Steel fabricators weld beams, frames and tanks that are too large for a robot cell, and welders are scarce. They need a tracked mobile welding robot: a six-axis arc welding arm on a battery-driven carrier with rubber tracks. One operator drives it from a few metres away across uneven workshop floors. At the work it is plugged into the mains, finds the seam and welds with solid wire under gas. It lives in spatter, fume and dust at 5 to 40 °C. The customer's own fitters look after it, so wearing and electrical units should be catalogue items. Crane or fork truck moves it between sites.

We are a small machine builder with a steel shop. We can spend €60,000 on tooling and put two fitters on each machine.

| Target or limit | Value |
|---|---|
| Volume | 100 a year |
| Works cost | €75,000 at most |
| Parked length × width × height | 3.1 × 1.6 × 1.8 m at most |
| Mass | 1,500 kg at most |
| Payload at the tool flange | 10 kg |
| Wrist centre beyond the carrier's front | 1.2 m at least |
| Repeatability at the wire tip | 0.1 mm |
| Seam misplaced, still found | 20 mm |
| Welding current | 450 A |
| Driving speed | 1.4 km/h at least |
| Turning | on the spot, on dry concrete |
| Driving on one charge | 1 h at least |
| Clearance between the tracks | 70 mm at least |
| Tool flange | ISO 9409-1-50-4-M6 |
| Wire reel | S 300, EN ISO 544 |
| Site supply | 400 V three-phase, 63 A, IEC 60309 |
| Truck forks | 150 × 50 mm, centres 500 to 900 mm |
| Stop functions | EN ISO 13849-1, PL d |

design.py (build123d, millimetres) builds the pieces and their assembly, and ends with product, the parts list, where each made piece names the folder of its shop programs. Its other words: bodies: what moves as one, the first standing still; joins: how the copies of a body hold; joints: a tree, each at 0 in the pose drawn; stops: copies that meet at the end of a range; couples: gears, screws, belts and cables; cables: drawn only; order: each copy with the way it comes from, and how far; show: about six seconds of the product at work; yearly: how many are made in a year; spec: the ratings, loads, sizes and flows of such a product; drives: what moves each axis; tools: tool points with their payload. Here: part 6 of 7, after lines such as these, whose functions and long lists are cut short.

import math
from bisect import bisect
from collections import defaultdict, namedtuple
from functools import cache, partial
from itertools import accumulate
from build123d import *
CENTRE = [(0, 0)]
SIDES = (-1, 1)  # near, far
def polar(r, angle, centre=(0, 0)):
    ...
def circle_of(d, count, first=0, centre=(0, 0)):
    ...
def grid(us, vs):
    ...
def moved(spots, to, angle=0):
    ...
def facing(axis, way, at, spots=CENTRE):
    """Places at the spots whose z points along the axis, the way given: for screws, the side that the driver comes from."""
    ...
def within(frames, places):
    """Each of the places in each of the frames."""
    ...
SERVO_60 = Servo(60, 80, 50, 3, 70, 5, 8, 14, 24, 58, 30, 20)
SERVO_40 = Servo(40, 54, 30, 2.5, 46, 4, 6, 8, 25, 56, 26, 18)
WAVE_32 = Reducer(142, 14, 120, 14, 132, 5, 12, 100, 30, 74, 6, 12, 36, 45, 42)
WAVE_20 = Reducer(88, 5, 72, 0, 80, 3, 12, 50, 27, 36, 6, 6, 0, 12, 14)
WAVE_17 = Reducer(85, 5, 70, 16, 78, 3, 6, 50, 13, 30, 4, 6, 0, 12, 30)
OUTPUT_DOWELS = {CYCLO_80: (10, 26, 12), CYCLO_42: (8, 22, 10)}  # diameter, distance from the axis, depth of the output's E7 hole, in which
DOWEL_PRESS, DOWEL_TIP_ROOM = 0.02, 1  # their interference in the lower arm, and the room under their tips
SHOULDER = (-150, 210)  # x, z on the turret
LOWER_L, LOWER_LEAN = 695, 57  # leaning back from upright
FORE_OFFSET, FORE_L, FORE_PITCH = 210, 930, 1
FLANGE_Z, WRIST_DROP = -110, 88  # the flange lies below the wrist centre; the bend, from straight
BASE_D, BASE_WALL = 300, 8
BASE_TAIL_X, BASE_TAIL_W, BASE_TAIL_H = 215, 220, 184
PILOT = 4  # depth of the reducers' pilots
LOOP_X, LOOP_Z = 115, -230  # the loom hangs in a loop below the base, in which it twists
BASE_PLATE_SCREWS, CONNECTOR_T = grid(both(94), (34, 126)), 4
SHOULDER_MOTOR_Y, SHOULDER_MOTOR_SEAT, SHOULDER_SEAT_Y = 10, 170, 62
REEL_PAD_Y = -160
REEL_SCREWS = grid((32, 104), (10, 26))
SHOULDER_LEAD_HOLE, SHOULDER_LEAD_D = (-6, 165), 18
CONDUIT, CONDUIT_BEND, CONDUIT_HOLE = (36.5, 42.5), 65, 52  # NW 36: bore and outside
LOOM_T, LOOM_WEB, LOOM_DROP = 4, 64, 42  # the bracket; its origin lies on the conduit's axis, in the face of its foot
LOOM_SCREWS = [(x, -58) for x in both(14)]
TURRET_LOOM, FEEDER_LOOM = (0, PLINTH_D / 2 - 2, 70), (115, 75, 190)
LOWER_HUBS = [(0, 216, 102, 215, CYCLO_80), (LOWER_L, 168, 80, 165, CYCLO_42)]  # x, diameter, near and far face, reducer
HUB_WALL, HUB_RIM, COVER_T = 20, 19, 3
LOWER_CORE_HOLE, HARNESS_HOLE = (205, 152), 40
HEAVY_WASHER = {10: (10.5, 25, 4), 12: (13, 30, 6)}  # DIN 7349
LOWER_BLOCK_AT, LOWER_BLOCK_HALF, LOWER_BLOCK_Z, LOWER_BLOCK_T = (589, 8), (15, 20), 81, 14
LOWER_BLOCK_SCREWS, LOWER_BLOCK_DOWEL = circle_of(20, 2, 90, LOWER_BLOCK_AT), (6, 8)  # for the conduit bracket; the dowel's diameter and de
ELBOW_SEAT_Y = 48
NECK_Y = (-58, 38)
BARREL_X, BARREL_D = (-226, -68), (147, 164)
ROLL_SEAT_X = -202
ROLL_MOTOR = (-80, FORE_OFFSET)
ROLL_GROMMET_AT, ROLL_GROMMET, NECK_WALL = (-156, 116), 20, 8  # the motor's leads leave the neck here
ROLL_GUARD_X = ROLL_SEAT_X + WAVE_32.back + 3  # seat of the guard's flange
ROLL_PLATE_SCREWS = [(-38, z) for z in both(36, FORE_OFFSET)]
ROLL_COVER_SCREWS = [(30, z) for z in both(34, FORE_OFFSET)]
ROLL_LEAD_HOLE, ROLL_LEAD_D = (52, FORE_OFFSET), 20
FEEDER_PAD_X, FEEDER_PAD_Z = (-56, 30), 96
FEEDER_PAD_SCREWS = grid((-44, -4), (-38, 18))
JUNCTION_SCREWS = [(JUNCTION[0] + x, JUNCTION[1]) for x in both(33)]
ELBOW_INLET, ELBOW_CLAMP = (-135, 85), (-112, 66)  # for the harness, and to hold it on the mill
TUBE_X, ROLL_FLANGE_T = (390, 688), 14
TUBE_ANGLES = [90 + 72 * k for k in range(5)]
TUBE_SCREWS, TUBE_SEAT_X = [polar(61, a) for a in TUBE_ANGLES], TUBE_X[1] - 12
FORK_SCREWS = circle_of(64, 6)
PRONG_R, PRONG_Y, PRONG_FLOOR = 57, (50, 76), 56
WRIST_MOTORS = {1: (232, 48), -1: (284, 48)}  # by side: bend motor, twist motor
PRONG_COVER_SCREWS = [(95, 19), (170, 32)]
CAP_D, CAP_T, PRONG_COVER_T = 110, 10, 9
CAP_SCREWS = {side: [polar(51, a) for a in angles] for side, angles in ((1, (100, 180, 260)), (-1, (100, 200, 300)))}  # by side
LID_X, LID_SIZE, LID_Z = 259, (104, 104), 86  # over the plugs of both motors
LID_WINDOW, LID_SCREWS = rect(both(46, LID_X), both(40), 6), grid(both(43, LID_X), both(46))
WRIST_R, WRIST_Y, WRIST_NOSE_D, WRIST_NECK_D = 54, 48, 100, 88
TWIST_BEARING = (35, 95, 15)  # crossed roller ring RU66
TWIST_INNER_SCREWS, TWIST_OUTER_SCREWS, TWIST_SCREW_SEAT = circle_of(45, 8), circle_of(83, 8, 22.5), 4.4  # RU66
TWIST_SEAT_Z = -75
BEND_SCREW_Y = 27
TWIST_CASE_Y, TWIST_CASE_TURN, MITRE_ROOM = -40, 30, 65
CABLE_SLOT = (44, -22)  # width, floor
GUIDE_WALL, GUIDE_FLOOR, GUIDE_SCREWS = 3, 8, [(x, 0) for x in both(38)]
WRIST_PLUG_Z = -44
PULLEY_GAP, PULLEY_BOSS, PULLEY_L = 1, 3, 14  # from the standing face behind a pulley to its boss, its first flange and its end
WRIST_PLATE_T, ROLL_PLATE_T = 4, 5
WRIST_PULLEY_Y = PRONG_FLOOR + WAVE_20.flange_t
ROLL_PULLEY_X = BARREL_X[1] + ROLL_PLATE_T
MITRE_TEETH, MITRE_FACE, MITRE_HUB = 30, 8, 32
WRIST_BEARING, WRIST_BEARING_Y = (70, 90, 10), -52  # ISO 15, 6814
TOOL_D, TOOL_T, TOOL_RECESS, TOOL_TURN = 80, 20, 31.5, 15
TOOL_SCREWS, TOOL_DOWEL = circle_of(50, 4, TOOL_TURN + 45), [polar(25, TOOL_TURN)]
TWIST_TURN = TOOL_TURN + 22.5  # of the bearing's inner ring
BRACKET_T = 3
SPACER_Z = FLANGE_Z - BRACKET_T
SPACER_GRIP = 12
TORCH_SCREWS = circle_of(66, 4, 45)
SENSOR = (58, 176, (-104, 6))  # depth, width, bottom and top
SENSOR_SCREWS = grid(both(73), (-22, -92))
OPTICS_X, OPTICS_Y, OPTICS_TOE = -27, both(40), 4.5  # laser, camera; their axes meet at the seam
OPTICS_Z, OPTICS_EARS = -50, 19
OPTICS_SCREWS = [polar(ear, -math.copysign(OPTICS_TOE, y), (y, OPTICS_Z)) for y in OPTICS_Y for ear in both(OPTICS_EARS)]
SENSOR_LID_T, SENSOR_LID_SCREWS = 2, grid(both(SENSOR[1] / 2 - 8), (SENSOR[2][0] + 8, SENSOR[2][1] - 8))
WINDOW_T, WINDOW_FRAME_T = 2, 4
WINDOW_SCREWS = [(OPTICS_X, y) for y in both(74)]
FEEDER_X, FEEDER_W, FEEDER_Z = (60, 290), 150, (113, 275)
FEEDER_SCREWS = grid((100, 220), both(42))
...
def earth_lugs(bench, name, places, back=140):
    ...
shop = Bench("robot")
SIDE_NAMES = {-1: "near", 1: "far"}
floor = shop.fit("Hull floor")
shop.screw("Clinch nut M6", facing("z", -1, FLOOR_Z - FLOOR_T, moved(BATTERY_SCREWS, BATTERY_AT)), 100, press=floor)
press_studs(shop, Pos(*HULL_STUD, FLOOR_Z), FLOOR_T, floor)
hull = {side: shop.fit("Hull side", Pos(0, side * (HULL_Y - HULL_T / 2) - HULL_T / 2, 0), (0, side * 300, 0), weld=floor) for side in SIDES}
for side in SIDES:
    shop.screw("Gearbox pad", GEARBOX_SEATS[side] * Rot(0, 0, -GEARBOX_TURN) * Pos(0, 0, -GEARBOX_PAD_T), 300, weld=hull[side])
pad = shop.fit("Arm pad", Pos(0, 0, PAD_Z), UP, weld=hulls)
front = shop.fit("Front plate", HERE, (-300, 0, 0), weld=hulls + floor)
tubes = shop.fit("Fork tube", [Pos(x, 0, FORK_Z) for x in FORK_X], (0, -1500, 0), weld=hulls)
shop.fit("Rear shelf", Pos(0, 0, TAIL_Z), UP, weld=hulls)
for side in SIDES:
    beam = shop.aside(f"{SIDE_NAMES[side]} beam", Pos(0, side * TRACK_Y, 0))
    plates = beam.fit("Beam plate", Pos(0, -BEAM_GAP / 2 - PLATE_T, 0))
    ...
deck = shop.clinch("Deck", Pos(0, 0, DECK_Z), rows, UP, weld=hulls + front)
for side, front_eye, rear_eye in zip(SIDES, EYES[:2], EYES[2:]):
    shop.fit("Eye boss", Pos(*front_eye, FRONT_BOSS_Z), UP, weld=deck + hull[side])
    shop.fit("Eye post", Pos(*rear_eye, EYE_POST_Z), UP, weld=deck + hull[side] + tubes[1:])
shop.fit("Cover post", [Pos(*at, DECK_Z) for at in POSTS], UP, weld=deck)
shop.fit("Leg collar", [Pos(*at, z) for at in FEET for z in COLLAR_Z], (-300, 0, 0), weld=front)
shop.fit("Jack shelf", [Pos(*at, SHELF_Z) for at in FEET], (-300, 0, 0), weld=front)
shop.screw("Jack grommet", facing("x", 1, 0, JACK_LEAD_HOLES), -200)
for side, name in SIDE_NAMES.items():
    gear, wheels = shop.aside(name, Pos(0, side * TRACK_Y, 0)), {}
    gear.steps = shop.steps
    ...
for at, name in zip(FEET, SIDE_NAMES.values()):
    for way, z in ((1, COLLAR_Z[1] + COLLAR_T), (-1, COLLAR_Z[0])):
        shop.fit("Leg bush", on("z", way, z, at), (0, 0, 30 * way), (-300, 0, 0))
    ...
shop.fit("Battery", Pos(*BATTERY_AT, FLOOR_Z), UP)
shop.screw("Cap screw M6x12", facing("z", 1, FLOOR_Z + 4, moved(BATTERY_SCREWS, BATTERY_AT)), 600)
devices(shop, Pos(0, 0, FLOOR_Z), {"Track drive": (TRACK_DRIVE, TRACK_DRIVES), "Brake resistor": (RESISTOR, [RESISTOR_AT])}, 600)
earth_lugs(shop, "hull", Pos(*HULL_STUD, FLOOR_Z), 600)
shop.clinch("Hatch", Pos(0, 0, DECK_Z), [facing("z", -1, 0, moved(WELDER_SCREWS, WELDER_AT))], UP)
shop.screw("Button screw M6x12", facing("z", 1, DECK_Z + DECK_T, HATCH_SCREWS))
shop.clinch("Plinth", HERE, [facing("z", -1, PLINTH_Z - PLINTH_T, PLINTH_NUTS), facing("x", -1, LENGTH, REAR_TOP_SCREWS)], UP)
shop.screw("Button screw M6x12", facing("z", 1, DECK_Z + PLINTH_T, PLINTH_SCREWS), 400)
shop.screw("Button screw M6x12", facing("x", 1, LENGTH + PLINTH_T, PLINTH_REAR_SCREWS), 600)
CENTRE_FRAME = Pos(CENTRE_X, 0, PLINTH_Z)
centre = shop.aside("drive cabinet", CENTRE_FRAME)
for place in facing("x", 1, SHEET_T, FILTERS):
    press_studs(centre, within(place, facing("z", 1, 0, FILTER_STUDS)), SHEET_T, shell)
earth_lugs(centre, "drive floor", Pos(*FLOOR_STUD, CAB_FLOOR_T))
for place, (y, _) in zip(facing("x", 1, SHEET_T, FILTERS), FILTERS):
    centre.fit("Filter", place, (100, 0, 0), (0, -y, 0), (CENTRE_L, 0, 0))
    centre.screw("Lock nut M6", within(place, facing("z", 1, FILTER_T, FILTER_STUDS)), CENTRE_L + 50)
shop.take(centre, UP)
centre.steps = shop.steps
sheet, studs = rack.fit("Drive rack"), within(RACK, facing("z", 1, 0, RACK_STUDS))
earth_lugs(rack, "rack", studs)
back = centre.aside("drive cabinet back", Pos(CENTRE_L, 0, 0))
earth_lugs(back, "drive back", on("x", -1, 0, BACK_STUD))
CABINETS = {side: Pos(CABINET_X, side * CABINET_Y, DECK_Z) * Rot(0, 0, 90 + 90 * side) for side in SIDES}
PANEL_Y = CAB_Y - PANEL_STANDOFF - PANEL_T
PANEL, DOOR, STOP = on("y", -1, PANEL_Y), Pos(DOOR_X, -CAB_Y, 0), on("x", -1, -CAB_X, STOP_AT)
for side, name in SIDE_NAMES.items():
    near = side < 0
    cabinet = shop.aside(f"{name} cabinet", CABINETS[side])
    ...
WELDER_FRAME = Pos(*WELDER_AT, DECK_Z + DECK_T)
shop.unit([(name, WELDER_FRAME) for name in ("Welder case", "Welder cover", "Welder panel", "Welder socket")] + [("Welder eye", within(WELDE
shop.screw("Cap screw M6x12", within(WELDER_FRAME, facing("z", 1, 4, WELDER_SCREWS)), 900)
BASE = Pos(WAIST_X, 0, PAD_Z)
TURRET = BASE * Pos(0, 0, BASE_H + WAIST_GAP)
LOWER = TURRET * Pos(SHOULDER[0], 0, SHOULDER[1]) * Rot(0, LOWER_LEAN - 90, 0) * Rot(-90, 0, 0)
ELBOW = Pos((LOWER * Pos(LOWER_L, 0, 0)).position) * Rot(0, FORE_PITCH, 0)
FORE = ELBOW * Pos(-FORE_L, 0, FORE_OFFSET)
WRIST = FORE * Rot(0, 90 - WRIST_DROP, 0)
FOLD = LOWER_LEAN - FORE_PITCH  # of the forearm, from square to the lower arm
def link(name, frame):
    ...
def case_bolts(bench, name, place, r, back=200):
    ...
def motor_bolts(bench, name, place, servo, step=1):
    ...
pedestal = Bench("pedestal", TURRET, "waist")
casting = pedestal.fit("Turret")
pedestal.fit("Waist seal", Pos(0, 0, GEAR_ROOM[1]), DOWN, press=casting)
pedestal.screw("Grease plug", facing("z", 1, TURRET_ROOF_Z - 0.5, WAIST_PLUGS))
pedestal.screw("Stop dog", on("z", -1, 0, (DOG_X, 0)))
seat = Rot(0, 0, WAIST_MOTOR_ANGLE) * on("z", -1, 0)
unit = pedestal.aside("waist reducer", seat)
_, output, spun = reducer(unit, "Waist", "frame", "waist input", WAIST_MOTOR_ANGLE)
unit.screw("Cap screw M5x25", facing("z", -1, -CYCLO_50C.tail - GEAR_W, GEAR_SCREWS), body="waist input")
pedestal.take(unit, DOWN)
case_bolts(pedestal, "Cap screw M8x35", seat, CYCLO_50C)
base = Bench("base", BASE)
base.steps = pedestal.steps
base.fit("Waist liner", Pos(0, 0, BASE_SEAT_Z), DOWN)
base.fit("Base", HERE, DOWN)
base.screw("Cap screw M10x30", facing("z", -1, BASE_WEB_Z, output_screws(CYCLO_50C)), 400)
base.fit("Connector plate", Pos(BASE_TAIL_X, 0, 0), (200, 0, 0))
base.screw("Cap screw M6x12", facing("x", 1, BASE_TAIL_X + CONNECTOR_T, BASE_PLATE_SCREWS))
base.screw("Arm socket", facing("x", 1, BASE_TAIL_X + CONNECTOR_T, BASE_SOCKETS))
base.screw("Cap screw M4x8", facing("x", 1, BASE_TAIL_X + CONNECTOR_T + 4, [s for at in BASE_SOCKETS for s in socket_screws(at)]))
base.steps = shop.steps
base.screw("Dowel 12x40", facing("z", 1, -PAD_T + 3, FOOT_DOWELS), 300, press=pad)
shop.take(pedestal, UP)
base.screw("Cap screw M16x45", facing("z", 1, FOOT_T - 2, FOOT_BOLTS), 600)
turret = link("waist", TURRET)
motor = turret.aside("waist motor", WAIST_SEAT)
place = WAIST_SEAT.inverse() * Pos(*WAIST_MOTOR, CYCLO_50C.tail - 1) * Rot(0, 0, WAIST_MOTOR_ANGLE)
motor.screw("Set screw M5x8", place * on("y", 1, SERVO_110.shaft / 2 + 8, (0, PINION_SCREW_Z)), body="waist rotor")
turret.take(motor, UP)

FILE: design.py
def main_joint(bench, name, kind, seat, motor_seat, turn, other, case_screw, motor_screw, rated, speed):
    """A cycloidal reducer on the far side of a housing and its motor on the near side; other is the body of its output."""
    (_, r, ratio, _), servo, rotor = REDUCERS[kind], SERVOS[kind][1], f"{name} rotor"
    unit, motor = bench.aside(f"{name} reducer", seat), bench.aside(f"{name} motor", motor_seat)
    _, output, spun = reducer(unit, kind, other, rotor, turn)
    bench.take(unit, (0, 400, 0))
    case_bolts(bench, case_screw, seat, r)
    drive(name, servo_motor(motor, kind, rotor), rated, speed)
    couple(rotor, name, [spun, output], ratio=ratio if other == name else -ratio, unit=True)
    bench.take(motor, (0, -400, 0))
    motor_bolts(bench, motor_screw, motor_seat, servo)


# Shoulder and elbow.
SHOULDER_MOTOR, ELBOW_MOTOR = on("y", 1, SHOULDER_MOTOR_Y, SHOULDER) * Rot(0, 0, 180), on("y", 1, 0) * Rot(0, 0, 90)
main_joint(turret, "shoulder", "Shoulder", on("y", 1, SHOULDER_SEAT_Y, SHOULDER) * Rot(0, 0, 180), SHOULDER_MOTOR, LOWER_LEAN + 90, "shoulder", "Cap screw M8x35", "Cap screw M8x25", 780, 198)
lower = link("shoulder", LOWER)
unit = lower.aside("lower arm")
limb = unit.fit("Lower arm")
# The dowels are pressed into the bare arm, over an anvil that stands in the hub's window; no force goes through the reducers' bearings.
for (x, _, near, _, r), name in zip(LOWER_HUBS, ("Dowel 10x24", "Dowel 8x20")):
    _, offset, depth = OUTPUT_DOWELS[r]
    unit.screw(name, Pos(x + offset, 0, near + PILOT - depth + DOWEL_TIP_ROOM), -140, press=limb)
unit.screw("Dowel 6x16", on("z", -1, LOWER_BLOCK_Z + LOWER_BLOCK_DOWEL[1], LOWER_BLOCK_AT), press=limb)
unit.fit("Conduit bracket", HERE, (0, 0, -400))
unit.screw("Cap screw M6x16", facing("z", -1, LOWER_BLOCK_Z - HOLD_T, LOWER_BLOCK_SCREWS), 400)
lower.take(unit, (0, 0, 400))
lower.screw("Core plug", on("y", 1, 101, LOWER_CORE_HOLE), press=limb)
elbow = Bench("elbow housing", ELBOW, "elbow")
housing = elbow.fit("Elbow housing")
elbow.screw("Harness bush", on("y", 1, NECK_Y[1] - 12, ELBOW_INLET), press=housing)
elbow.screw("Roll grommet", on("y", 1, NECK_Y[0], ROLL_GROMMET_AT), -140)
main_joint(elbow, "elbow", "Elbow", on("y", 1, ELBOW_SEAT_Y) * Rot(0, 0, 90), ELBOW_MOTOR, FOLD - 180, "shoulder", "Cap screw M6x30", "Cap screw M6x25", 320, 169)
elbow.fit("Feeder bracket", Pos(0, 0, FEEDER_PAD_Z), (300, 0, 0))
elbow.screw("Cap screw M6x16", facing("z", 1, FEEDER_SOLE, FEEDER_PAD_SCREWS), 300)
for (x, d, near, far, r), screw, name in zip(LOWER_HUBS, ("Cap screw M12x45", "Cap screw M10x40"), ("Shoulder cover", "Elbow cover")):
    if x:
        shop.take(elbow, (0, -400, 0))
    lower.screw(f"Heavy washer M{r.out_screw}", facing("z", 1, near + HUB_WALL, output_screws(r, (x, 0))), 300)
    lower.screw(screw, facing("z", 1, near + HUB_WALL + HEAVY_WASHER[r.out_screw][2], output_screws(r, (x, 0))), 300)
    cover = lower.screw(name, Pos(x, 0, far))
    lower.screw("Button screw M5x12", facing("z", 1, far + COVER_T, hub_cover_screws(d, (x, 0))))
    lower.screw("Conduit swivel", Pos(x, 0, far), press=cover)

# Roll.
elbow.steps = shop.steps
axis = (0, FORE_OFFSET)
seat = on("x", -1, ROLL_SEAT_X, axis)
unit = elbow.aside("roll reducer", seat)
joint("roll input", "elbow", unit.frame)
_, output, spun = reducer(unit, "Roll", "roll", "roll input")
couple("roll input", "roll", [spun, output], ratio=-REDUCERS["Roll"][2], unit=True)
place = on("z", -1, ROLL_SEAT_X - ROLL_SHAFT_X)
shaft = unit.screw("Roll shaft", place, 300, body="roll input")
for way in SIDES:
    unit.screw("Set screw M4x5", place * on("x", way, way * (WAVE_32.input / 2 - FLAT + 5), (0, ROLL_SOCKET / 2)), body="roll input")
elbow.screw("Roll guard", on("x", 1, ROLL_GUARD_X, axis), -300)
elbow.take(unit, (-400, 0, 0))
case_bolts(elbow, "Cap screw M5x25", seat, WAVE_32)
bearing(elbow, "Roll bearing", on("x", -1, BARREL_X[1], axis), "roll input", None, (200, 0, 0), shaft, housing)
driven = pulley(elbow, "Roll shaft pulley", on("x", 1, ROLL_PULLEY_X, axis), "roll input")
ROLL_SEAT = on("x", 1, BARREL_X[1], ROLL_MOTOR)  # its sockets face down
motor = elbow.aside("roll motor", ROLL_SEAT)
drive("roll", servo_motor(motor, "Roll", "roll rotor"), 46, 300)
motor.fit("Roll motor plate", ROLL_SEAT.inverse() * Pos(BARREL_X[1], 0, 0), (0, 0, 100))
motor_bolts(motor, "Cap screw M5x14", HERE, SERVO_60)
driving = pulley(motor, "Roll motor pulley", Pos(0, 0, ROLL_PLATE_T), "roll rotor")
elbow.take(motor, (0, -300, 0))
elbow.screw("Cap screw M4x12", facing("x", 1, ROLL_PULLEY_X, ROLL_PLATE_SCREWS))
# The belts are endless and are slipped over their pulleys, the roll belt with the wrist's leads unplugged
couple("roll rotor", "roll input", driving + driven, belt=elbow.put(elbow.set("Roll belt", on("x", 1, ROLL_PULLEY_X, axis)), in_place="wound")[0])
elbow.fit("Roll cover", Pos(BARREL_X[1], 0, 0), (400, 0, 0))
elbow.screw("Cap screw M4x30", facing("x", 1, BARREL_X[1] + 20, ROLL_COVER_SCREWS), 400)
elbow.fit("Junction cover", Pos(0, NECK_Y[0], 0), (0, -200, 0))
elbow.screw("Button screw M4x10", facing("y", -1, NECK_Y[0] - COVER_T, JUNCTION_SCREWS))
elbow.fit("Feeder", HERE, UP)
elbow.screw("Cap screw M6x16", facing("z", -1, FEEDER_PAD_Z, FEEDER_SCREWS), 100)
for bench, at, name in ((turret, TURRET_LOOM, "Shoulder conduit"), (elbow, FEEDER_LOOM, "Elbow conduit")):
    bracket = bench.fit("Loom bracket", Pos(at), (0, 300, 0))
    bench.screw("Button screw M6x12", within(Pos(at), facing("y", 1, LOOM_T, LOOM_SCREWS)), 300)
    bench.fit(name, HERE, (0, 400, 0), press=bench.screw("Conduit grip", Pos(at) * on("y", 1, LOOM_WEB - LOOM_T), press=bracket))

# Forearm.
fore = link("roll", FORE)
place = on("x", -1, TUBE_X[1] + ROLL_FLANGE_T) * Rot(0, 0, 180)
fore.screw("Roll flange", place)
fore.screw("Cap screw M6x25", within(place, facing("z", 1, ROLL_FLANGE_T, output_screws(WAVE_32))))
forearm = fore.aside("forearm")
forearm.fit("Forearm tube")
fork = forearm.fit("Wrist fork", HERE, (-200, 0, 0))
forearm.screw("Cap screw M6x25", facing("x", 1, TUBE_X[0] + 14, FORK_SCREWS), 500)
fore.take(forearm, (-300, 0, 0))
for angle, spot in zip(TUBE_ANGLES, TUBE_SCREWS):
    fore.screw("Cap screw M6x25", on("x", -1, TUBE_SEAT_X, spot), 60, (0, *polar(300, angle)))

# Wrist.
wrist = link("bend", WRIST)
wrist.fit("Wrist body", HERE, (-300, 0, 0))
seat = on("y", -1, WRIST_PULLEY_Y)
unit = fore.aside("bend reducer", seat)
joint("bend input", "roll", FORE * on("y", 1, 0))
_, output, spun = reducer(unit, "Bend", "bend", "bend input", WRIST_DROP - 90)
couple("bend input", "bend", [spun, output], ratio=-REDUCERS["Bend"][2], unit=True)
driven = {1: pulley(unit, "Bend pulley", on("z", -1, 0), "bend input")}
fore.take(unit, (0, 200, 0))
fore.screw("Cap screw M3x10", facing("y", 1, WRIST_PULLEY_Y, case_screws(WAVE_20)))
wrist.screw("Button screw M6x16", facing("y", -1, BEND_SCREW_Y, output_screws(WAVE_20)), 200)

# The twist reducer lies on the bend axis, ahead of the mitre gears; its case is the wrist's journal in the near prong.
seat = on("y", 1, TWIST_CASE_Y - WAVE_17.flange_t) * Rot(0, 0, TWIST_CASE_TURN)
unit = wrist.aside("twist reducer", seat)
for name in ("twist input", "cross gear"):
    joint(name, "bend", unit.frame)
phase = (TWIST_TURN - TWIST_CASE_TURN) % (360 / MITRE_TEETH) - 180 / MITRE_TEETH  # a gap of the cross gear meets a tooth of the hollow one
journal, output, spun = reducer(unit, "Twist", "cross gear", "twist input", phase)
couple("twist input", "cross gear", [spun, output], ratio=-REDUCERS["Twist"][2], unit=True)
place = Rot(0, 0, phase) * on("z", -1, WAVE_17.face + MITRE_HUB)
unit.screw("Mitre shim", Pos(0, 0, WAVE_17.face), 100, body="cross gear")
mitre = unit.screw("Cross mitre", place, -100, body="cross gear")
unit.screw("Button screw M4x16", within(place, facing("z", -1, MITRE_WEB, output_screws(WAVE_17))), body="cross gear")
driven[-1] = pulley(unit, "Twist pulley", on("z", -1, PULLEY_L - WAVE_17.tail), "twist input")
wrist.take(unit, (0, -200, 0))
wrist.screw("Cap screw M3x12", within(seat, facing("z", -1, 0, case_screws(WAVE_17))))
bearing(wrist, "Wrist bearing", on("y", -1, WRIST_BEARING_Y), "bend", "roll", (0, -200, 0), [journal], fork)

unit = wrist.aside("twist spindle", Rot(0, 0, -TWIST_TURN), "twist")
place = Pos(0, 0, TWIST_SEAT_Z - TWIST_BEARING[2])
unit.unit([("Twist bearing inner", place), ("Twist bearing outer", Rot(0, 0, TWIST_TURN) * place, "bend")])
spindle = unit.fit("Twist spindle", HERE, (0, 0, 200))
unit.screw("Cap screw M4x16", facing("z", 1, TWIST_SEAT_Z + SPINDLE_GRIP, TWIST_INNER_SCREWS[1::2]))
unit.screw("Mitre shim", Pos(0, 0, MITRE_SEAT[1]), 200)
unit.fit("Spindle key", HERE, (60, 0, 0))
couple("cross gear", "twist", mitre + unit.screw("Hollow mitre", on("z", -1, 0), -200), ratio=1)
unit.screw("Set screw M4x5", on("y", -1, -MITRE_SEAT[0] / 2 - 5, (0, -MITRE_SCREW_Z)))
wrist.take(unit, DOWN)
wrist.screw("Cap screw M4x20", facing("z", -1, TWIST_SEAT_Z - TWIST_BEARING[2] + TWIST_SCREW_SEAT, TWIST_OUTER_SCREWS))
guide = wrist.aside("cable guide")
guide.fit("Twist seal", Pos(0, 0, CABLE_SLOT[1]), DOWN, press=guide.fit("Cable guide"))
wrist.take(guide, (0, 0, 200))
wrist.screw("Button screw M4x16", facing("z", 1, CABLE_SLOT[1] + GUIDE_FLOOR, GUIDE_SCREWS), 200)
wrist.screw("Grease plug", on("x", 1, WRIST_NECK_D / 2 - 0.5, (0, WRIST_PLUG_Z)), 60)

WRIST_SEATS = {side: on("y", side, side * PRONG_FLOOR, WRIST_MOTORS[side]) * Rot(0, 0, 90 - 90 * side) for side in SIDES}
for side, name, shaft, rated, speed, words in ((1, "bend", "bend input", 28, 240, {}), (-1, "twist", "twist input", 11, 520, {"with": "bend"})):
    motor = fore.aside(f"{name} motor", WRIST_SEATS[side])
    drive(name, servo_motor(motor, "Wrist", f"{name} rotor"), rated, speed, **words)
    motor.fit("Wrist motor plate", HERE, (0, 0, 100))
    motor_bolts(motor, "Cap screw M4x10", HERE, SERVO_40, 2)
    driving = pulley(motor, "Wrist pulley", Pos(0, 0, WRIST_PULLEY_Y - PRONG_FLOOR), f"{name} rotor")
    fore.take(motor, (0, side * 300, 0))
    fore.screw("Cap screw M4x10", facing("y", side, side * (PRONG_FLOOR + WRIST_PLATE_T), wrist_plate_screws(side)))
    belt = fore.put(fore.set(f"{name.title()} belt", on("y", side, side * WRIST_PULLEY_Y)), in_place="wound")
    couple(f"{name} rotor", shaft, driving + driven[side], belt=belt[0])
    fore.fit(f"{SIDE_NAMES[side].title()} prong cover", HERE, (0, side * 200, 0))
    fore.screw("Cap screw M4x25", facing("y", side, side * (PRONG_Y[1] - 1), PRONG_COVER_SCREWS))
    fore.screw("Wrist cap" if side > 0 else "Bearing cap", on("y", side, side * PRONG_Y[1]))
    fore.screw("Cap screw M3x12", facing("y", side, side * (PRONG_Y[1] + CAP_T - 3.5), CAP_SCREWS[side]))
fore.screw("Motor lid", Pos(0, 0, LID_Z))
fore.screw("Button screw M4x8", facing("z", 1, LID_Z + COVER_T, LID_SCREWS))

# Tool.
tool = link("twist", WRIST)
place = on("z", -1, FLANGE_Z + TOOL_T)
mount = tool.screw("Tool flange", place)
tool.screw("Cap screw M4x16", within(place, facing("z", 1, SPINDLE_GRIP, TOOL_FLANGE_SCREWS)))
tool.screw("Dowel 6x16", place * Pos(*TOOL_DOWEL[0], TOOL_T - TOOL_DOWEL_DEPTH), press=mount)
sensor = tool.aside("sensor", SENSOR_FRAME)
sensor.fit("Sensor housing")
for name, y in zip(("Laser", "Camera"), OPTICS_Y):
    sensor.fit(name, Pos(0, y, OPTICS_Z) * Rot(-math.copysign(OPTICS_TOE, y), 0, 0) * Pos(0, 0, -OPTICS_Z), (200, 0, 0))
sensor.screw("Cap screw M3x6", facing("x", 1, SENSOR_FLOOR + 3, OPTICS_SCREWS))
sensor.fit("Sensor lid", Pos(-SENSOR[0], 0, 0), (-200, 0, 0))
sensor.screw("Button screw M3x8", facing("x", -1, -SENSOR[0] - SENSOR_LID_T, SENSOR_LID_SCREWS))
sensor.fit("Sensor window", Pos(0, 0, SENSOR[2][0]), DOWN)
sensor.fit("Window frame", Pos(0, 0, SENSOR[2][0] - WINDOW_T), DOWN)
sensor.screw("Button screw M4x12", facing("z", -1, SENSOR[2][0] - WINDOW_T - WINDOW_FRAME_T, WINDOW_SCREWS))
sensor.fit("Sensor bracket", SENSOR_FRAME.inverse(), (200, 0, 0))
sensor.screw("Sensor grommet", on("x", 1, 0, SENSOR_INLET), 200)
sensor.screw("Cap screw M4x12", facing("x", 1, BRACKET_T, SENSOR_SCREWS), 200)
tool.take(sensor, DOWN)
tool.screw("Torch spacer", on("z", -1, SPACER_Z), 300)
tool.screw("Cap screw M6x25", within(place, facing("z", 1, TOOL_T + BRACKET_T + SPACER_GRIP, TOOL_SCREWS)), 300)
NOZZLE = Plane((0, 0, NECK_Z), z_dir=NOZZLE_WAY).location
tool.unit([(name,) for name in ("Torch ring", "Collision mount", "Torch body", "Torch nut", "Torch neck")] + [("Torch nozzle", NOZZLE)], (0, 0, -100))
tool.screw("Cap screw M5x20", facing("z", -1, TORCH_STEPS[0], TORCH_SCREWS), 200)

# Reel holder.
REEL, REEL_BACK = on("y", -1, REEL_PAD_Y - REEL_PLATE_T, REEL_AT), REEL_STANDOFF + WIRE_ARM_T
WIRE_ARM = Pos(0, 0, REEL_STANDOFF) * Rot(0, 0, WIRE_ANGLE)
reel = turret.aside("reel holder", REEL)
reel.fit("Reel hub", Pos(0, 0, REEL_BACK + REEL_COVER_T))
back = reel.fit("Reel cover back", Pos(0, 0, REEL_BACK), (0, 0, -200))
reel.fit("Reel cover rim", Pos(0, 0, REEL_BACK + REEL_COVER_T), (0, 0, 200), glue=back)
reel.fit("Wire arm", WIRE_ARM, (0, 0, -200))
WIRE_FACES = [WIRE_ARM * on("x", way, x, WIRE_EYE[1:]) for way, x in ((1, WIRE_EYE[0]), (-1, WIRE_EYE[0] - WIRE_ARM_T))]
for place in WIRE_FACES:
    reel.screw("Wire bush", place, 20, (0, 0, 200))
reel.screw("Wire coupling", WIRE_FACES[0] * Pos(0, 0, WIRE_BUSH_T))
reel.screw("Thin nut M12", WIRE_FACES[1] * Pos(0, 0, WIRE_BUSH_T), 20, (0, 0, 200))
pillar = reel.aside("reel standoff")
standoff = pillar.fit("Reel standoff")
for way, z in ((-1, REEL_DOWEL_DEPTHS[0]), (1, REEL_STANDOFF - REEL_DOWEL_DEPTHS[1])):
    pillar.screw("Dowel 6x16", on("z", way, z, REEL_DOWEL), press=standoff)
reel.take(pillar, (0, 0, -200))
reel.fit("Reel bracket", REEL.inverse() * Pos(0, REEL_PAD_Y, 0), (0, 0, -200))
reel.screw("Cap screw M12x120", on("z", -1, -REEL_PLATE_T), 200)
turret.take(reel, (0, -400, 0))
turret.screw("Button screw M6x20", facing("y", -1, REEL_PAD_Y - REEL_PLATE_T, REEL_SCREWS), 400)

# Clamp of the wire's conduit.
HOLD = on("y", 1, HOLD_FACE, HOLD_AT[::2]) * Rot(0, 0, HOLD_TILT)
unit = lower.aside("conduit clamp", HOLD)
unit.fit("Conduit clamp")
unit.screw("Cap screw M6x35", facing("z", 1, TUBE_CLAMP_SEAT, TUBE_CLAMP_SCREWS))
lower.take(unit, Plane(HOLD).z_dir * 140)
lower.screw("Lock nut M6", within(HOLD, facing("z", -1, -HOLD_T, TUBE_CLAMP_SCREWS)))

# Nose, skirts, covers and rear box.
nose, middle = shop.aside("nose"), Pos(0, 0, (DECK_Z + SKIRT_Z) / 2)
bumper = nose.fit("Bumper")
for side, name in SIDE_NAMES.items():
    corner = nose.clinch("Nose corner", middle * Rot(90 + 90 * side, 0, 0), [facing("x", -1, -NOSE_T, NOSE_NUTS)], (0, side * 400, 0), weld=bumper)
    gussets = nose.fit("Bumper gusset", [Pos(NOSE_X, side * BUMPER_Y, z) * Rot(90 - 90 * side, 0, 0) for z in (BUMPER_Z[0] + 10, BUMPER_Z[1] - NOSE_T / 2)], (0, side * 400, 0), weld=corner)
    nose.fit("Bumper end", Pos(NOSE_X - BEVEL, side * BUMPER_Y, 0) * Rot(0, 0, side * 45) * Pos(0, side * NOSE_T / 2, 0), (-200, side * 200, 0), weld=gussets)
    nose.fit(f"{name.title()} nose cap", Pos(0, 0, DECK_Z), UP, weld=corner)
shop.take(nose, (-400, 0, 0))

for side, name in SIDE_NAMES.items():
    shop.screw("Cap screw M6x16", facing("x", 1, FRONT_T, [(side * y, z) for y, z in NOSE_SCREWS]), 60, (0, side * 200, 0))
    shop.fit("Front skirt", Pos(0, side * (HALF_W - SKIRT_T / 2) - SKIRT_T / 2, 0), (0, side * 300, 0))
    shop.fit(f"{name.title()} rear skirt", HERE, (0, side * 300, 0))
    shop.screw("Button screw M6x12", facing("y", side, side * HALF_W, [(x, SKIRT_SCREW_Z) for x in SKIRT_SCREWS]))
    shop.screw("Button screw M6x12", facing("x", 1, LENGTH + SKIRT_T, [(side * y, SKIRT_SCREW_Z) for y in SKIRT_REAR_SCREWS]), 500)
    cover = shop.aside(f"{name} deck cover")
    sheet = cover.fit(f"{name.title()} deck cover")
    ribs = cover.fit("Cover rib", [Pos(0, side * y, 0) for y in RIB_Y], DOWN, weld=sheet)
    cover.fit("Short cover rib", [Pos(0, side * y, 0) for y in SHORT_RIB_Y], DOWN, weld=sheet)
    for (x, y), rib in zip(COVER_SCREWS, (ribs[0], ribs[-1])):
        cover.fit("Cover nut", Pos(x - COVER_NUT[0] / 2, side * y - COVER_NUT[2] / 2, DECK_Z + COVER_NUT[1] / 2), DOWN, weld=[rib])
    cover.screw("Clinch nut M5", on("z", -1, COVER_Z[1] - SHEET_T, (HOOD_SCREWS[1][0], side * HOOD_SCREWS[1][1])), press=sheet)
    shop.take(cover, (0, 0, 12), (0, side * 700, 0))
    for x, y in COVER_SCREWS:
        through_well = [(0, 0, -40), (0, side * (BASE_D / 2 - 12 - y), 0), (0, 0, 160)]
        shop.fit("Cap screw M6x16", on("z", -1, DECK_Z - DECK_T, (x, side * y)), *(through_well if y < HULL_Y else [(0, 0, -400)]))
shop.fit("Hood", HERE, (0, 0, 12), (0, -1100, 0))
shop.screw("Button screw M6x12", facing("z", 1, COVER_Z[1], [at for at in POSTS if abs(at[1]) > WELL_Y + 40]))
for name, (x, y) in zip(("Button screw M6x12", "Button screw M5x8"), HOOD_SCREWS):
    shop.screw(name, facing("z", 1, COVER_Z[1] + SHEET_T, [(x, side * y) for side in SIDES]))
shop.screw("Lifting eye", [Pos(*at, FRONT_BOSS_Z + BOSS_L) for at in EYES[:2]] + [Pos(*at, COVER_Z[1]) for at in EYES[2:]], 100)
tail = shop.aside("rear box")
box = tail.fit("Rear box")
tail.screw("Clinch nut M5", facing("z", 1, TAIL_Z + DECK_T + SHEET_T, REAR_FLOOR_SCREWS), 40, (-500, 0, 0), press=box)
press_studs(tail, facing("x", -1, REAR_BOX_X - SHEET_T, TERMINAL_STUDS + REAR_EARTH_STUDS), SHEET_T, box)
for side in SIDES:
    cheek = tail.fit("Rear box side", Pos(0, side * (REAR_BOX_Y - SHEET_T / 2) - SHEET_T / 2, 0), (0, side * 200, 0), weld=box)
    tail.fit("Mud plate", Pos(0, side * sum(MUD_Y) / 2, 0), (-200, 0, 0), weld=cheek)
for name, at in zip(("Mains inlet", "Main switch", "Battery switch"), REAR_FITTINGS):
    tail.screw(name, on("x", 1, REAR_BOX_X, at))
tail.screw("Button screw M5x8", facing("x", -1, REAR_BOX_X - SHEET_T, INLET_SCREWS), 500)
earth_lugs(tail, "rear box", facing("x", -1, REAR_BOX_X - SHEET_T, REAR_EARTH_STUDS), 500)
room, stud = tail.aside("terminal box"), on("x", 1, TERMINAL_X + SHEET_T, TERMINAL_EARTH_STUD)
sheet = room.fit("Terminal box")
press_studs(room, stud, SHEET_T, sheet)
for y, way in ((TERMINAL_Y[0] - SHEET_T, -1), (TERMINAL_Y[1], 1)):
    room.fit("Terminal box end", Pos(0, y, 0), (0, way * 200, 0), weld=sheet)
earth_lugs(room, "terminal box", stud, 200)
for name, gland in GLANDS.items():
    room.screw(name, on("x", -1, TERMINAL_X, gland.at))
    room.screw(f"{name} nut", on("x", 1, TERMINAL_X + SHEET_T, gland.at), 200)
tail.take(room, (-500, 0, 0))
tail.screw("Lock nut M6", facing("x", -1, REAR_BOX_X - 2 * SHEET_T, TERMINAL_STUDS), 500)
shop.take(tail, (600, 0, 0))
shop.screw("Button screw M5x10", facing("z", -1, TAIL_Z, REAR_FLOOR_SCREWS))
shop.screw("Button screw M6x10", facing("x", 1, LENGTH + PLINTH_T + SHEET_T, REAR_TOP_SCREWS), 500)


# ---------------------------------------------------------------- Cables

CABLES = []
DEVICES = {name: device for layout in (CONTROL_PANEL, POWER_PANEL, DRIVE_RACK) for name, (device, _) in layout.items()} | {"Track drive": TRACK_DRIVE, "Brake resistor": RESISTOR}
POWER, SIGNAL, EARTH = "black rubber", "dark grey rubber", "#58a028 rubber"


def way(frame, *corners, body="frame", radius=0):
    return [(body, (frame * Pos(corner)).position, *[radius] * bool(radius)) for corner in corners]


def cable(d, corners, finish=POWER):
    """Runs past the corners, which it rounds at four diameters or at their own radius; two corners share a run that is too short for both."""
    runs = [b[1] - a[1] for a, b in zip(corners, corners[1:])]
    backs = [0, *((corner[2] if corner[2:] else 4 * d) * math.tan(math.radians(before.get_angle(after)) / 2) for corner, before, after in zip(corners[1:], runs, runs[1:])), 0]
    shares = [min(0.98 * run.length / max(a + b, 1), 1) for run, a, b in zip(runs, backs, backs[1:])]
    through = [(*corners[0][:2], runs[0])]
    for k, ((body, at, *_), before, after) in enumerate(zip(corners[1:], runs, runs[1:])):
        back = backs[k + 1] * min(shares[k:k + 2])
        through += [(body, at - before.normalized() * back, before), (body, at + after.normalized() * back, after)] if back > 1 else [(body, at, after)]
    CABLES.append({"d": d, "finish": finish, "through": [[body, tuple(at), tuple(run.normalized())] for body, at, run in through + [(*corners[-1][:2], runs[-1])]]})


def passing(frame, body, *marks):
    """The marks (place, heading) that a free bow runs through."""
    return [[body, tuple((frame * Pos(at)).position), tuple(((frame * Pos(run)).position - frame.position).normalized())] for at, run in marks]


def beside(corners, offset):
    """The same way, moved aside by an offset that turns with each corner; bends of a given radius keep their centre."""
    runs, offset = [(b[1] - a[1]).normalized() for a, b in zip(corners, corners[1:])], Vector(offset)
    out = [(corners[0][0], corners[0][1] + offset)]
    for (body, at, *radius), before, after in zip(corners[1:], runs, runs[1:] + runs[-1:]):
        mitre, inward = (before + after).normalized(), after - before * before.dot(after)
        out.append((body, at + offset - before * (offset.dot(mitre) / before.dot(mitre)), *(r - offset.dot(inward) / max(inward.length, 1e-6) for r in radius)))
        offset -= mitre * 2 * offset.dot(mitre)
    return out


def plug(name, body, which, lead, copy=1):
    """The way into a motor's power (0) or encoder (1) socket, from so far before it."""
    mouth = Vector(servo_plugs(SERVOS[name][1])[which])
    return way(AT[f"{name} stator"][copy - 1], mouth - Vector(0, lead, 0), mouth, body=body)


def terminal(name, copy=1, u=0, out=None):
    """From a unit's terminal strip straight out of it, to so far from its panel."""
    _, h, d = DEVICES[name]
    return way(AT[name][copy - 1], (u, 14 - h / 2, d - 2), (u, 14 - h / 2, out or d + 60))


def wiring_plane(name, copy=1, u=0):
    return terminal(name, copy, u, PANEL_Y + 25)


def header(name):
    return wiring_plane("Signal module", 1, MODULE_PLUGS[name])


def earth(name, k=0, out=PANEL_Y + 25, body="frame"):
    return way(LUGS[name][k], *[(0, -LUG[1], z) for z in (LUG[0] + 1, out)], body=body)


GROMMET_LANES = {side: moved(CENTRE + circle_of(40, 6) + circle_of(64, 12, 15), CAB_CABLE_HOLE) for side in SIDES}


def leave(side, start, thick=False):
    """On from a point in a side cabinet, down to its floor and out through the grommet in its back into the plinth; thick cables lie in the middle."""
    (u, z), at = GROMMET_LANES[side].pop(0 if thick else -1), Plane(CABINETS[side]).to_local_coords(start[-1][1])
    return start + way(CABINETS[side], *[(at.X, -25, 300)] * (at.Z > 400 and not thick), (u, -70, z), (u, CAB_Y + 120, z))


def cross(side, start, end):
    """From one side cabinet to the other."""
    return leave(side, start) + leave(-side, end)[::-1]


def to_door(side, lane, top):
    """A loop that hangs beside the hinges, with slack for the door's swing, and rises on the door to top."""
    x, body = DOOR_STUD[0] + 8 * lane, f"{SIDE_NAMES[side]} door"
    return way(CABINETS[side], *[(x + 30, -25, z) for z in (350, 170)]) + way(CABINETS[side] * DOOR, *[(x, 70, z) for z in (170, top)], body=body)


def rise(start, lane):
    """From a drive down through the cabinet's floor into the plinth."""
    return start + way(CENTRE_FRAME, *[(CENTRE_HOLE_X, LANE_PITCH * lane, z) for z in (110, -70)])


def drive_terminal(name, copy, u):
    return terminal(name, copy, u, 375 - RACK_X)


def gallery(side, lane, x):
    """Down from the plinth, and forward along the hull's side to x."""
    y, z = side * (292 + 20 * (lane % 3)), 335 + 20 * (lane // 3)
    return way(HERE, (1640, y - side * 110, z + 30), (1500, y, z), (x, y, z))


def isolator(name, pole):
    return way(AT[name][0], *[(ISOLATOR_POLES[pole], 0, -ISOLATOR_DEPTH - z) for z in (0, 260)])


def safety(k):
    return wiring_plane("Safety relay", 1, 10 * k - 75)


ARM_DRIVES = [("Large drive", 1), ("Large drive", 2)] + [("Small drive", k) for k in (1, 2, 3, 4)]
POLES = [way(AT["Battery"][0], (x + 11, y, BATTERY[2] + 9), (x + 420, y, BATTERY[2] + 9)) for x, y in BATTERY_POLES]
INLET = way(AT["Mains inlet"][0], (0, 0, -INLET_DEPTH), (0, 0, -290))
WELDER_BACK = [way(WELDER_FRAME, (x, WELDER[1], z), (x, HATCH_HOLE[1] - WELDER_AT[1] + y, z), (x, HATCH_HOLE[1] - WELDER_AT[1] + y, -70))
               for x, y, z in ((-44, 12, 110), (-22, 18, 110), (-10, 18, 110), (22, 12, 110), (0, 18, 110), (-10, 4, 70))]

# Mains.
for z in (-15, -5, 5, 15):  # three phases and neutral, 16 mm2, inside the terminal box
    cable(7, way(AT["Mains inlet"][0], *[(0, z, -deep) for deep in (INLET_DEPTH, ISOLATOR_DEPTH + 30)]) + way(AT["Main switch"][0], *[(ISOLATOR_POLES[0], z, -ISOLATOR_DEPTH - out) for out in (30, 0)]))
cable(22, leave(1, wiring_plane("Breaker", 1, -36), True) + way(HERE, (1700, 60, 380)) + isolator("Main switch", 1)[::-1])
cable(12, wiring_plane("Breaker", 1, -12) + wiring_plane("Welder breaker", 1, -12)[::-1])
cable(17, leave(1, terminal("Welder breaker", 1, 10, PANEL_Y + 60), True) + gallery(1, 0, 1330) + WELDER_BACK[3][::-1])
for copy, load in enumerate((wiring_plane("Mains contactor", 1, -16), wiring_plane("Charger", 1, -60)), 1):
    cable(9, wiring_plane("Breaker", 1, 12 * copy) + wiring_plane("Branch breaker", copy, -10)[::-1])
    cable(9, wiring_plane("Branch breaker", copy, 10) + load[::-1])
cable(11, leave(1, wiring_plane("Mains contactor"), True) + rise(drive_terminal(*ARM_DRIVES[0], -16), 12)[::-1])
for one, other in zip(ARM_DRIVES, ARM_DRIVES[1:]):
    cable(11, terminal(*one, -4, LARGE_DRIVE.d + 45) + terminal(*other, -16, LARGE_DRIVE.d + 45)[::-1])
    cable(7, terminal(*one, 20, LARGE_DRIVE.d + 25) + terminal(*other, 4, LARGE_DRIVE.d + 25)[::-1], SIGNAL)  # 24 V, field bus and both channels of safe torque off and of safely limited speed

# 48 V.
MINUS, PLUS = POLES
cable(15, PLUS + way(HERE, (1800, 184, 400)) + isolator("Battery switch", 0)[::-1])
cable(15, leave(1, terminal("Fuse box", 1, -45, PANEL_Y + 60), True) + way(HERE, (1760, 216, 410)) + isolator("Battery switch", 1)[::-1])
cable(15, wiring_plane("Fuse box", 1, -15) + wiring_plane("Battery contactor", 1, -24)[::-1])
cable(9, wiring_plane("Fuse box", 1, 15) + wiring_plane("Charger", 1, 50)[::-1])
cable(7, cross(1, wiring_plane("Fuse box", 1, 45), wiring_plane("Converter", 1, -24)))
cable(9, leave(1, wiring_plane("Charger", 1, 20), True) + MINUS[::-1])
cable(7, leave(-1, wiring_plane("Converter", 1, -36)) + MINUS[::-1])
for copy, side in enumerate(SIDES, 1):
    cable(11, leave(1, wiring_plane("Battery contactor", 1, 14 * copy), True) + terminal("Track drive", copy, 50, 230)[::-1])
    cable(11, MINUS[:1] + way(HERE, (1460, -60, 444)) + terminal("Track drive", copy, 37, 200)[::-1])
    cable(6, leave(-1, wiring_plane("Computer", 1, 20 * copy)) + terminal("Track drive", copy, 26, 220)[::-1], SIGNAL)  # field bus and 24 V
    cable(6, leave(-1, safety(copy - 1)) + terminal("Track drive", copy, 17, 220)[::-1], SIGNAL)  # both channels of safe torque off and brake
    cable(6, terminal("Track drive", copy, 6, 170) + terminal("Brake resistor", 1, 15 * side, 170)[::-1])
    for which, (d, finish) in enumerate(((16, POWER), (6, SIGNAL))):
        end = plug("Track", "frame", which, 110, copy)
        cable(d, terminal("Track drive", copy, -12 - 18 * which, 165 - 30 * which) + way(HERE, (1660, end[0][1].Y, 330 - 25 * which)) + end, finish)
    (x, y), hole = FEET[copy - 1], JACK_LEAD_HOLES[copy - 1]
    cable(7, terminal("Track drive", copy, -50, 150) + gallery(side, 2, 130)[1:] + way(HERE, (60, *hole), (-50, *hole), (x, y - side * 115, 411), (x, y + (84 if side < 0 else -31), 411)))

# Earth.
cable(6, leave(1, earth("far panel", 1)) + way(HERE, (1700, 90, 400)) + beside(INLET, (0, INLET_EARTH, 0))[::-1], EARTH)
cable(6, way(AT["Mains inlet"][0], *[(0, -28, -deep) for deep in (INLET_DEPTH, INLET_DEPTH + 28)]) + earth("rear box", 0, INLET_DEPTH + 26)[::-1], EARTH)
cable(6, earth("rear box", 1, 40) + earth("terminal box", out=34)[::-1], EARTH)
cable(6, cross(1, earth("far panel", 2), earth("near panel")), EARTH)
cable(6, leave(1, earth("far panel", 3)) + rise(earth("rack", out=375 - RACK_X), 10)[::-1], EARTH)
cable(6, earth("rack", 1, 300) + earth("drive floor", out=100)[::-1], EARTH)
cable(6, earth("rack", 2, 150) + way(CENTRE_FRAME, (330, 80, 200)) + earth("drive back", out=90)[::-1], EARTH)
cable(6, leave(1, earth("far panel", 4)) + earth("hull", out=230)[::-1], EARTH)
cable(6, earth("far panel") + to_door(1, 0, 350) + earth("door", out=68, body="far door")[::-1], EARTH)

# 24 V and signals.
for u, end in ((0, wiring_plane("Computer", 1, 100)), (12, safety(11)), (24, header("supply"))):
    cable(6, wiring_plane("Converter", 1, u) + end[::-1])
SCREEN_PLUG = way(CABINETS[-1] * DOOR * SCREEN_FRAME, (0, -100, 0), (0, -100, -90), body="near door")
cable(6, wiring_plane("Converter", 1, 36) + way(CABINETS[-1], (60, -25, 350)) + to_door(-1, 0, 550) + beside(SCREEN_PLUG, (8, 0, 0))[::-1])
cable(6, wiring_plane("Computer", 1, -20) + way(CABINETS[-1], (-110, -25, 350)) + to_door(-1, 1, 540) + beside(SCREEN_PLUG, (-8, 0, 0))[::-1], SIGNAL)
cable(4, wiring_plane("Computer", 1, -40) + way(CABINETS[-1], (-130, -25, 350)) + to_door(-1, 2, 300) + way(CABINETS[-1] * DOOR, *[(-150, y, DRAWER_Z) for y in (165, 120)], body="near door"), SIGNAL)
cable(6, wiring_plane("Computer", 1, -60) + header("computer")[::-1], SIGNAL)
cable(6, wiring_plane("Computer", 1, -80) + wiring_plane("Radio receiver", 1, -20)[::-1], SIGNAL)  # the driver's levers
cable(4, wiring_plane("Radio receiver", 1, -40) + way(CABINETS[-1], (ANTENNA_AT[0], -25, 760), (*ANTENNA_AT, 820), (*ANTENNA_AT, CAB_H - 14)), SIGNAL)
cable(6, header("light") + way(CABINETS[-1], (*LIGHT_AT, 760), (*LIGHT_AT, CAB_H - 14)), SIGNAL)
for start, u, lane, finish in ((header("drives"), -36, -13, SIGNAL), (wiring_plane("Computer", 1, 0), 30, -11, SIGNAL), (wiring_plane("Converter", 1, -12), 37, -10, POWER)):
    cable(6, leave(-1, start) + rise(drive_terminal(*ARM_DRIVES[0], u), lane)[::-1], finish)  # servo-on, field bus, 24 V
for fan, unit, u in zip(AT["Filter fan"], (ARM_DRIVES[0], ARM_DRIVES[-1]), (4, 20)):
    cable(5, terminal(*unit, u, 290) + way(fan, *[(-75, 75, -FAN_DEPTH - out) for out in (30, 0)]))  # 24 V
for start, lane, end in ((header("arc"), 3, 2), (wiring_plane("Computer", 1, 80), 6, 4)):
    cable(6, leave(-1, start) + gallery(1, lane, 1330) + WELDER_BACK[end][::-1], SIGNAL)  # arc start, field bus

# Emergency and protective stops: each of these cables has four cores or more, for two channels or for a coil and its mirror contact.
STOP_PLUGS = {side: way(CABINETS[side] * STOP, (0, 0, -44), (0, 0, -90)) + way(CABINETS[side], (90 - CAB_X, -25, STOP_AT[1] - 70)) for side in SIDES}
cable(6, STOP_PLUGS[-1] + safety(2)[::-1], SIGNAL)
cable(6, cross(1, STOP_PLUGS[1], safety(3)), SIGNAL)
cable(6, safety(4) + way(CABINETS[-1], (*RESET_AT, 760), (*RESET_AT, CAB_H - 24)), SIGNAL)
cable(6, cross(-1, safety(5), wiring_plane("Mains contactor", 1, 16)), SIGNAL)
cable(6, cross(-1, safety(6), wiring_plane("Battery contactor", 1, -6)), SIGNAL)
cable(6, leave(-1, safety(7)) + rise(drive_terminal(*ARM_DRIVES[0], -28), -12)[::-1], SIGNAL)
cable(6, leave(-1, safety(8)) + gallery(1, 7, 1330) + WELDER_BACK[5][::-1], SIGNAL)
cable(6, safety(9) + header("safety")[::-1], SIGNAL)  # the relay's state, for the computer
cable(6, safety(10) + wiring_plane("Radio receiver", 1, 20)[::-1], SIGNAL)  # the driver's stop and the loss of the link; 24 V
PORTS = {name: way(AT[name][0], (0, 0, -PORT_DEPTH), (0, 0, -PORT_DEPTH - 50)) for name in CONTROL_PORTS}
for k, port in enumerate(PORTS.values(), 12):
    cable(6, terminal("Safety relay", 1, 10 * k - 75, PANEL_Y + 60) + port[::-1], SIGNAL)
cable(6, wiring_plane("Computer", 1, 110) + beside(PORTS["Pendant socket"], (0, 0, -6))[::-1], SIGNAL)  # the pendant's screen and keys
cable(8, way(AT["Pendant socket"][0], (0, 0, 6), (0, 0, 55), (50, 230, 45)) + way(AT["Pendant"][0], *[(-55, PENDANT[1] + up, PENDANT[2] / 2) for up in (60, 0)]), SIGNAL)  # its 10 m are drawn short

# To the base of the arm.
SOCKETS = [(BASE_TAIL_X + CONNECTOR_T, y, z) for y, z in BASE_SOCKETS]


def to_socket(k, offset):
    """From the hull's side up through the arm's well, and into a socket under the hood."""
    x, y, z = SOCKETS[k]
    return way(BASE, (x + 130, SIDES[k] * 250, z - 170)) + beside(way(BASE, (x + 26, y, z), (x + 96, y, z), (x + 96, y, z - 170)), (0, *offset))[::-1]


for k, unit in enumerate(ARM_DRIVES):
    cable(13 if k < 2 else 11, rise(drive_terminal(*unit, 12), 3 * k - 9) + gallery(-1, k + 3, 720) + to_socket(0, polar(13.5, 60 * k)))  # motor, brake and encoder
cable(18, WELDER_BACK[0] + way(HERE, (900, 340, 410)) + to_socket(1, (0, 0)))  # welding current, 95 mm2
cable(9, WELDER_BACK[1] + way(HERE, (900, 362, 390)) + to_socket(1, (15, 0)))  # gas hose and feeder leads
cable(6, leave(-1, wiring_plane("Computer", 1, 60)) + gallery(1, 4, 720) + to_socket(1, (-14, 0)), SIGNAL)  # seam sensor
cable(6, leave(-1, safety(15)) + gallery(1, 5, 720) + to_socket(1, (0, 14)), SIGNAL)  # the torch's collision switch

# In the arm. The loom hangs from the sockets in a free loop, which takes the twist of the waist over 1.2 m, rises through the waist, and enters and leaves the lower arm along the axes of shoulder and elbow.
WELDING_D, TORCH_CABLE_D, LEAD_D, SMALL_MOTOR_D = 18, 21, 5, 6.5
LOOM_BEND, ARCH_Z = 3.02 * WELDING_D, 100

TO_TURRET = way(BASE, (LOOP_X, 0, LOOP_Z), (0, 0, LOOP_Z), radius=LOOM_BEND)
TO_ELBOW = (way(TURRET, (0, 0, ARCH_Z), (0, 76, ARCH_Z), (0, 112, TURRET_LOOM[2]), body="waist", radius=LOOM_BEND) + way(TURRET, *SHOULDER_CONDUIT[1:3], body="waist", radius=CONDUIT_BEND)
            + way(LOWER, (0, 0, 166), (128, 16, 162), (340, 36, 147), (480, 37, 138), (590, 26, 133), (LOWER_L, 0, 133), body="shoulder", radius=LOOM_BEND)
            + way(ELBOW, *ELBOW_CONDUIT[1:3], body="elbow", radius=CONDUIT_BEND) + way(ELBOW, ELBOW_CONDUIT[3], body="elbow"))


def loom(socket, d, angle, trunk, layer=0):
    """From a socket along the trunk, lying against the welding cable at this angle round it."""
    (x, y, z), lane = SOCKETS[socket], polar((WELDING_D + d) / 2 + layer if d < WELDING_D else 0, angle)
    return beside(way(BASE, (x - 24, y, z)) + way(BASE, (LOOP_X, y, z), (LOOP_X, y, 0), (LOOP_X, 0, -100), radius=LOOM_BEND) + TO_TURRET + trunk, (0, *lane))


for which, (d, angle, layer, finish) in enumerate(((10, 158, 0, POWER), (LEAD_D, 133, 6.6, SIGNAL))):
    z = 240 + 30 * which
    cable(d, loom(0, d, angle, way(TURRET, (0, 0, 150), body="waist"), layer) + way(TURRET, (12, -14, z), (50, -22, z), (210, -22, z), body="waist") + plug("Waist", "waist", which, 62 + 16 * which), finish)
for which, (d, angle, layer, finish) in enumerate(((11, 202, 0, POWER), (LEAD_D, 225, 6.6, SIGNAL))):
    (x, z), end = polar((2.8, -5.6)[which], 0, SHOULDER_LEAD_HOLE), plug("Shoulder", "waist", which, 42)
    foot = Plane(TURRET).to_local_coords(end[0][1])
    cable(d, loom(0, d, angle, way(TURRET, (0, 0, 80), body="waist"), layer) + way(TURRET, (x, 26, z), (x, -90, z), (-60, foot.Y, foot.Z), body="waist", radius=35) + end, finish)

for d, angle, layer, finish in ((WELDING_D, 0, 0, POWER), (6, 47, 0, POWER), (6, 76, 0, SIGNAL), (4, 61, 4.6, SIGNAL)):  # welding current, gas, feeder, collision switch
    start = loom(1, d, angle, TO_ELBOW, layer)
    cable(d, start[:-1] + [("elbow", start[-1][1] - Vector(0, ELBOW_CONDUIT[3][1] - FEEDER_W / 2, 0))], finish)


def at_elbow(socket, d, angle, layer=0):
    """Out of the conduit's end, far enough for a bend."""
    start = loom(socket, d, angle, TO_ELBOW, layer)
    return start[:-1] + [("elbow", start[-1][1] - Vector(0, 34, 0))]


for which, (d, angle, layer, finish) in enumerate(((9, 111, 0, POWER), (LEAD_D, 280, 4.1, SIGNAL))):
    shift = 10 * which
    cable(d, at_elbow(0, d, angle, layer) + way(ELBOW, (30, 88, 130 + 2 * shift), (30 - shift, 66, 96), (104 + shift, 46, 40), (112, -84, 6 - shift), body="elbow") + plug("Elbow", "elbow", which, 44), finish)

TO_NECK = way(ELBOW, (50, 92, 172), (-15, 70, 142), (ELBOW_INLET[0], 70, ELBOW_INLET[1]), (ELBOW_INLET[0], 0, ELBOW_INLET[1]), (-160, 6, 146), body="elbow", radius=28)


def in_neck(k, d, angle, layer=0):
    """Six leads lie round the sensor's, which is the seventh."""
    return at_elbow(int(k == 6), d, angle, layer) + beside(TO_NECK, (0, *polar(6.8 * (k < 6), 60 * k)))


for which, (d, angle, finish) in enumerate(((SMALL_MOTOR_D, 240, POWER), (LEAD_D, 268, SIGNAL))):
    (x, z), (*lead, (body, turn, _), _) = polar((3, -3.5)[which], 0, ROLL_GROMMET_AT), in_neck(which, d, angle)
    end = plug("Roll", "elbow", which, 28)
    cable(d, lead + [(body, turn)] + way(ELBOW, (x, -28, z), (x, ROLL_MOTOR[0], z), body="elbow") + end, finish)


def in_forearm(k, angle):
    """On from the neck, round the guard, out at the back of the barrel and in again through the hollow roll axis, beside the torch cable."""
    (y, z), (u, v) = polar(6.2, 72 * k, ROLL_LEAD_HOLE), polar(12.9, angle)
    return way(ELBOW, (-146, y - 14, z - 36), (-112, y, z), (-25, y, z), (-25, u, FORE_OFFSET + v), body="elbow") + way(FORE, (TUBE_X[1], u, v), body="roll")


for k, (copy, which) in enumerate(grid((1, 2), (0, 1))):
    mouth, d, side = Plane(FORE).to_local_coords(plug("Wrist", "roll", which, 1, copy)[1][1]), (SMALL_MOTOR_D, LEAD_D)[which], SIDES[copy - 1]
    y, z = side * 14.1, (3, -3.5)[which]
    over = [(600, 2 - 7 * which, 17), (520, -16, 14 - 7 * which)] * (side < 0)
    route = way(FORE, *over, (TUBE_X[0] + 40, y, z), (311.5, y, z), (311.5, mouth.Y, 75), (mouth.X, mouth.Y, 73), body="roll")
    cable(d, in_neck(k + 2, d, (346, 293, 17, 318)[k]) + in_forearm((1, 2, 0, 4)[k], (30, 58, -1, -29)[k]) + route, (POWER, SIGNAL)[which])

# The torch cable is cut to reach at the ends of the bend axis, 130 degrees, with bends of three diameters. Nearer to straight, its slack lies in a bow in the open fork.
BOW_R, BOW_DIP, BOW_RISE = 68, -26, 96
OVER_WRIST = way(FORE, (305, 0, 0), (180, 0, BOW_DIP), body="roll", radius=BOW_R) + way(WRIST, (130, 0, BOW_RISE), (2.6, 0, BOW_RISE), body="bend", radius=BOW_R)
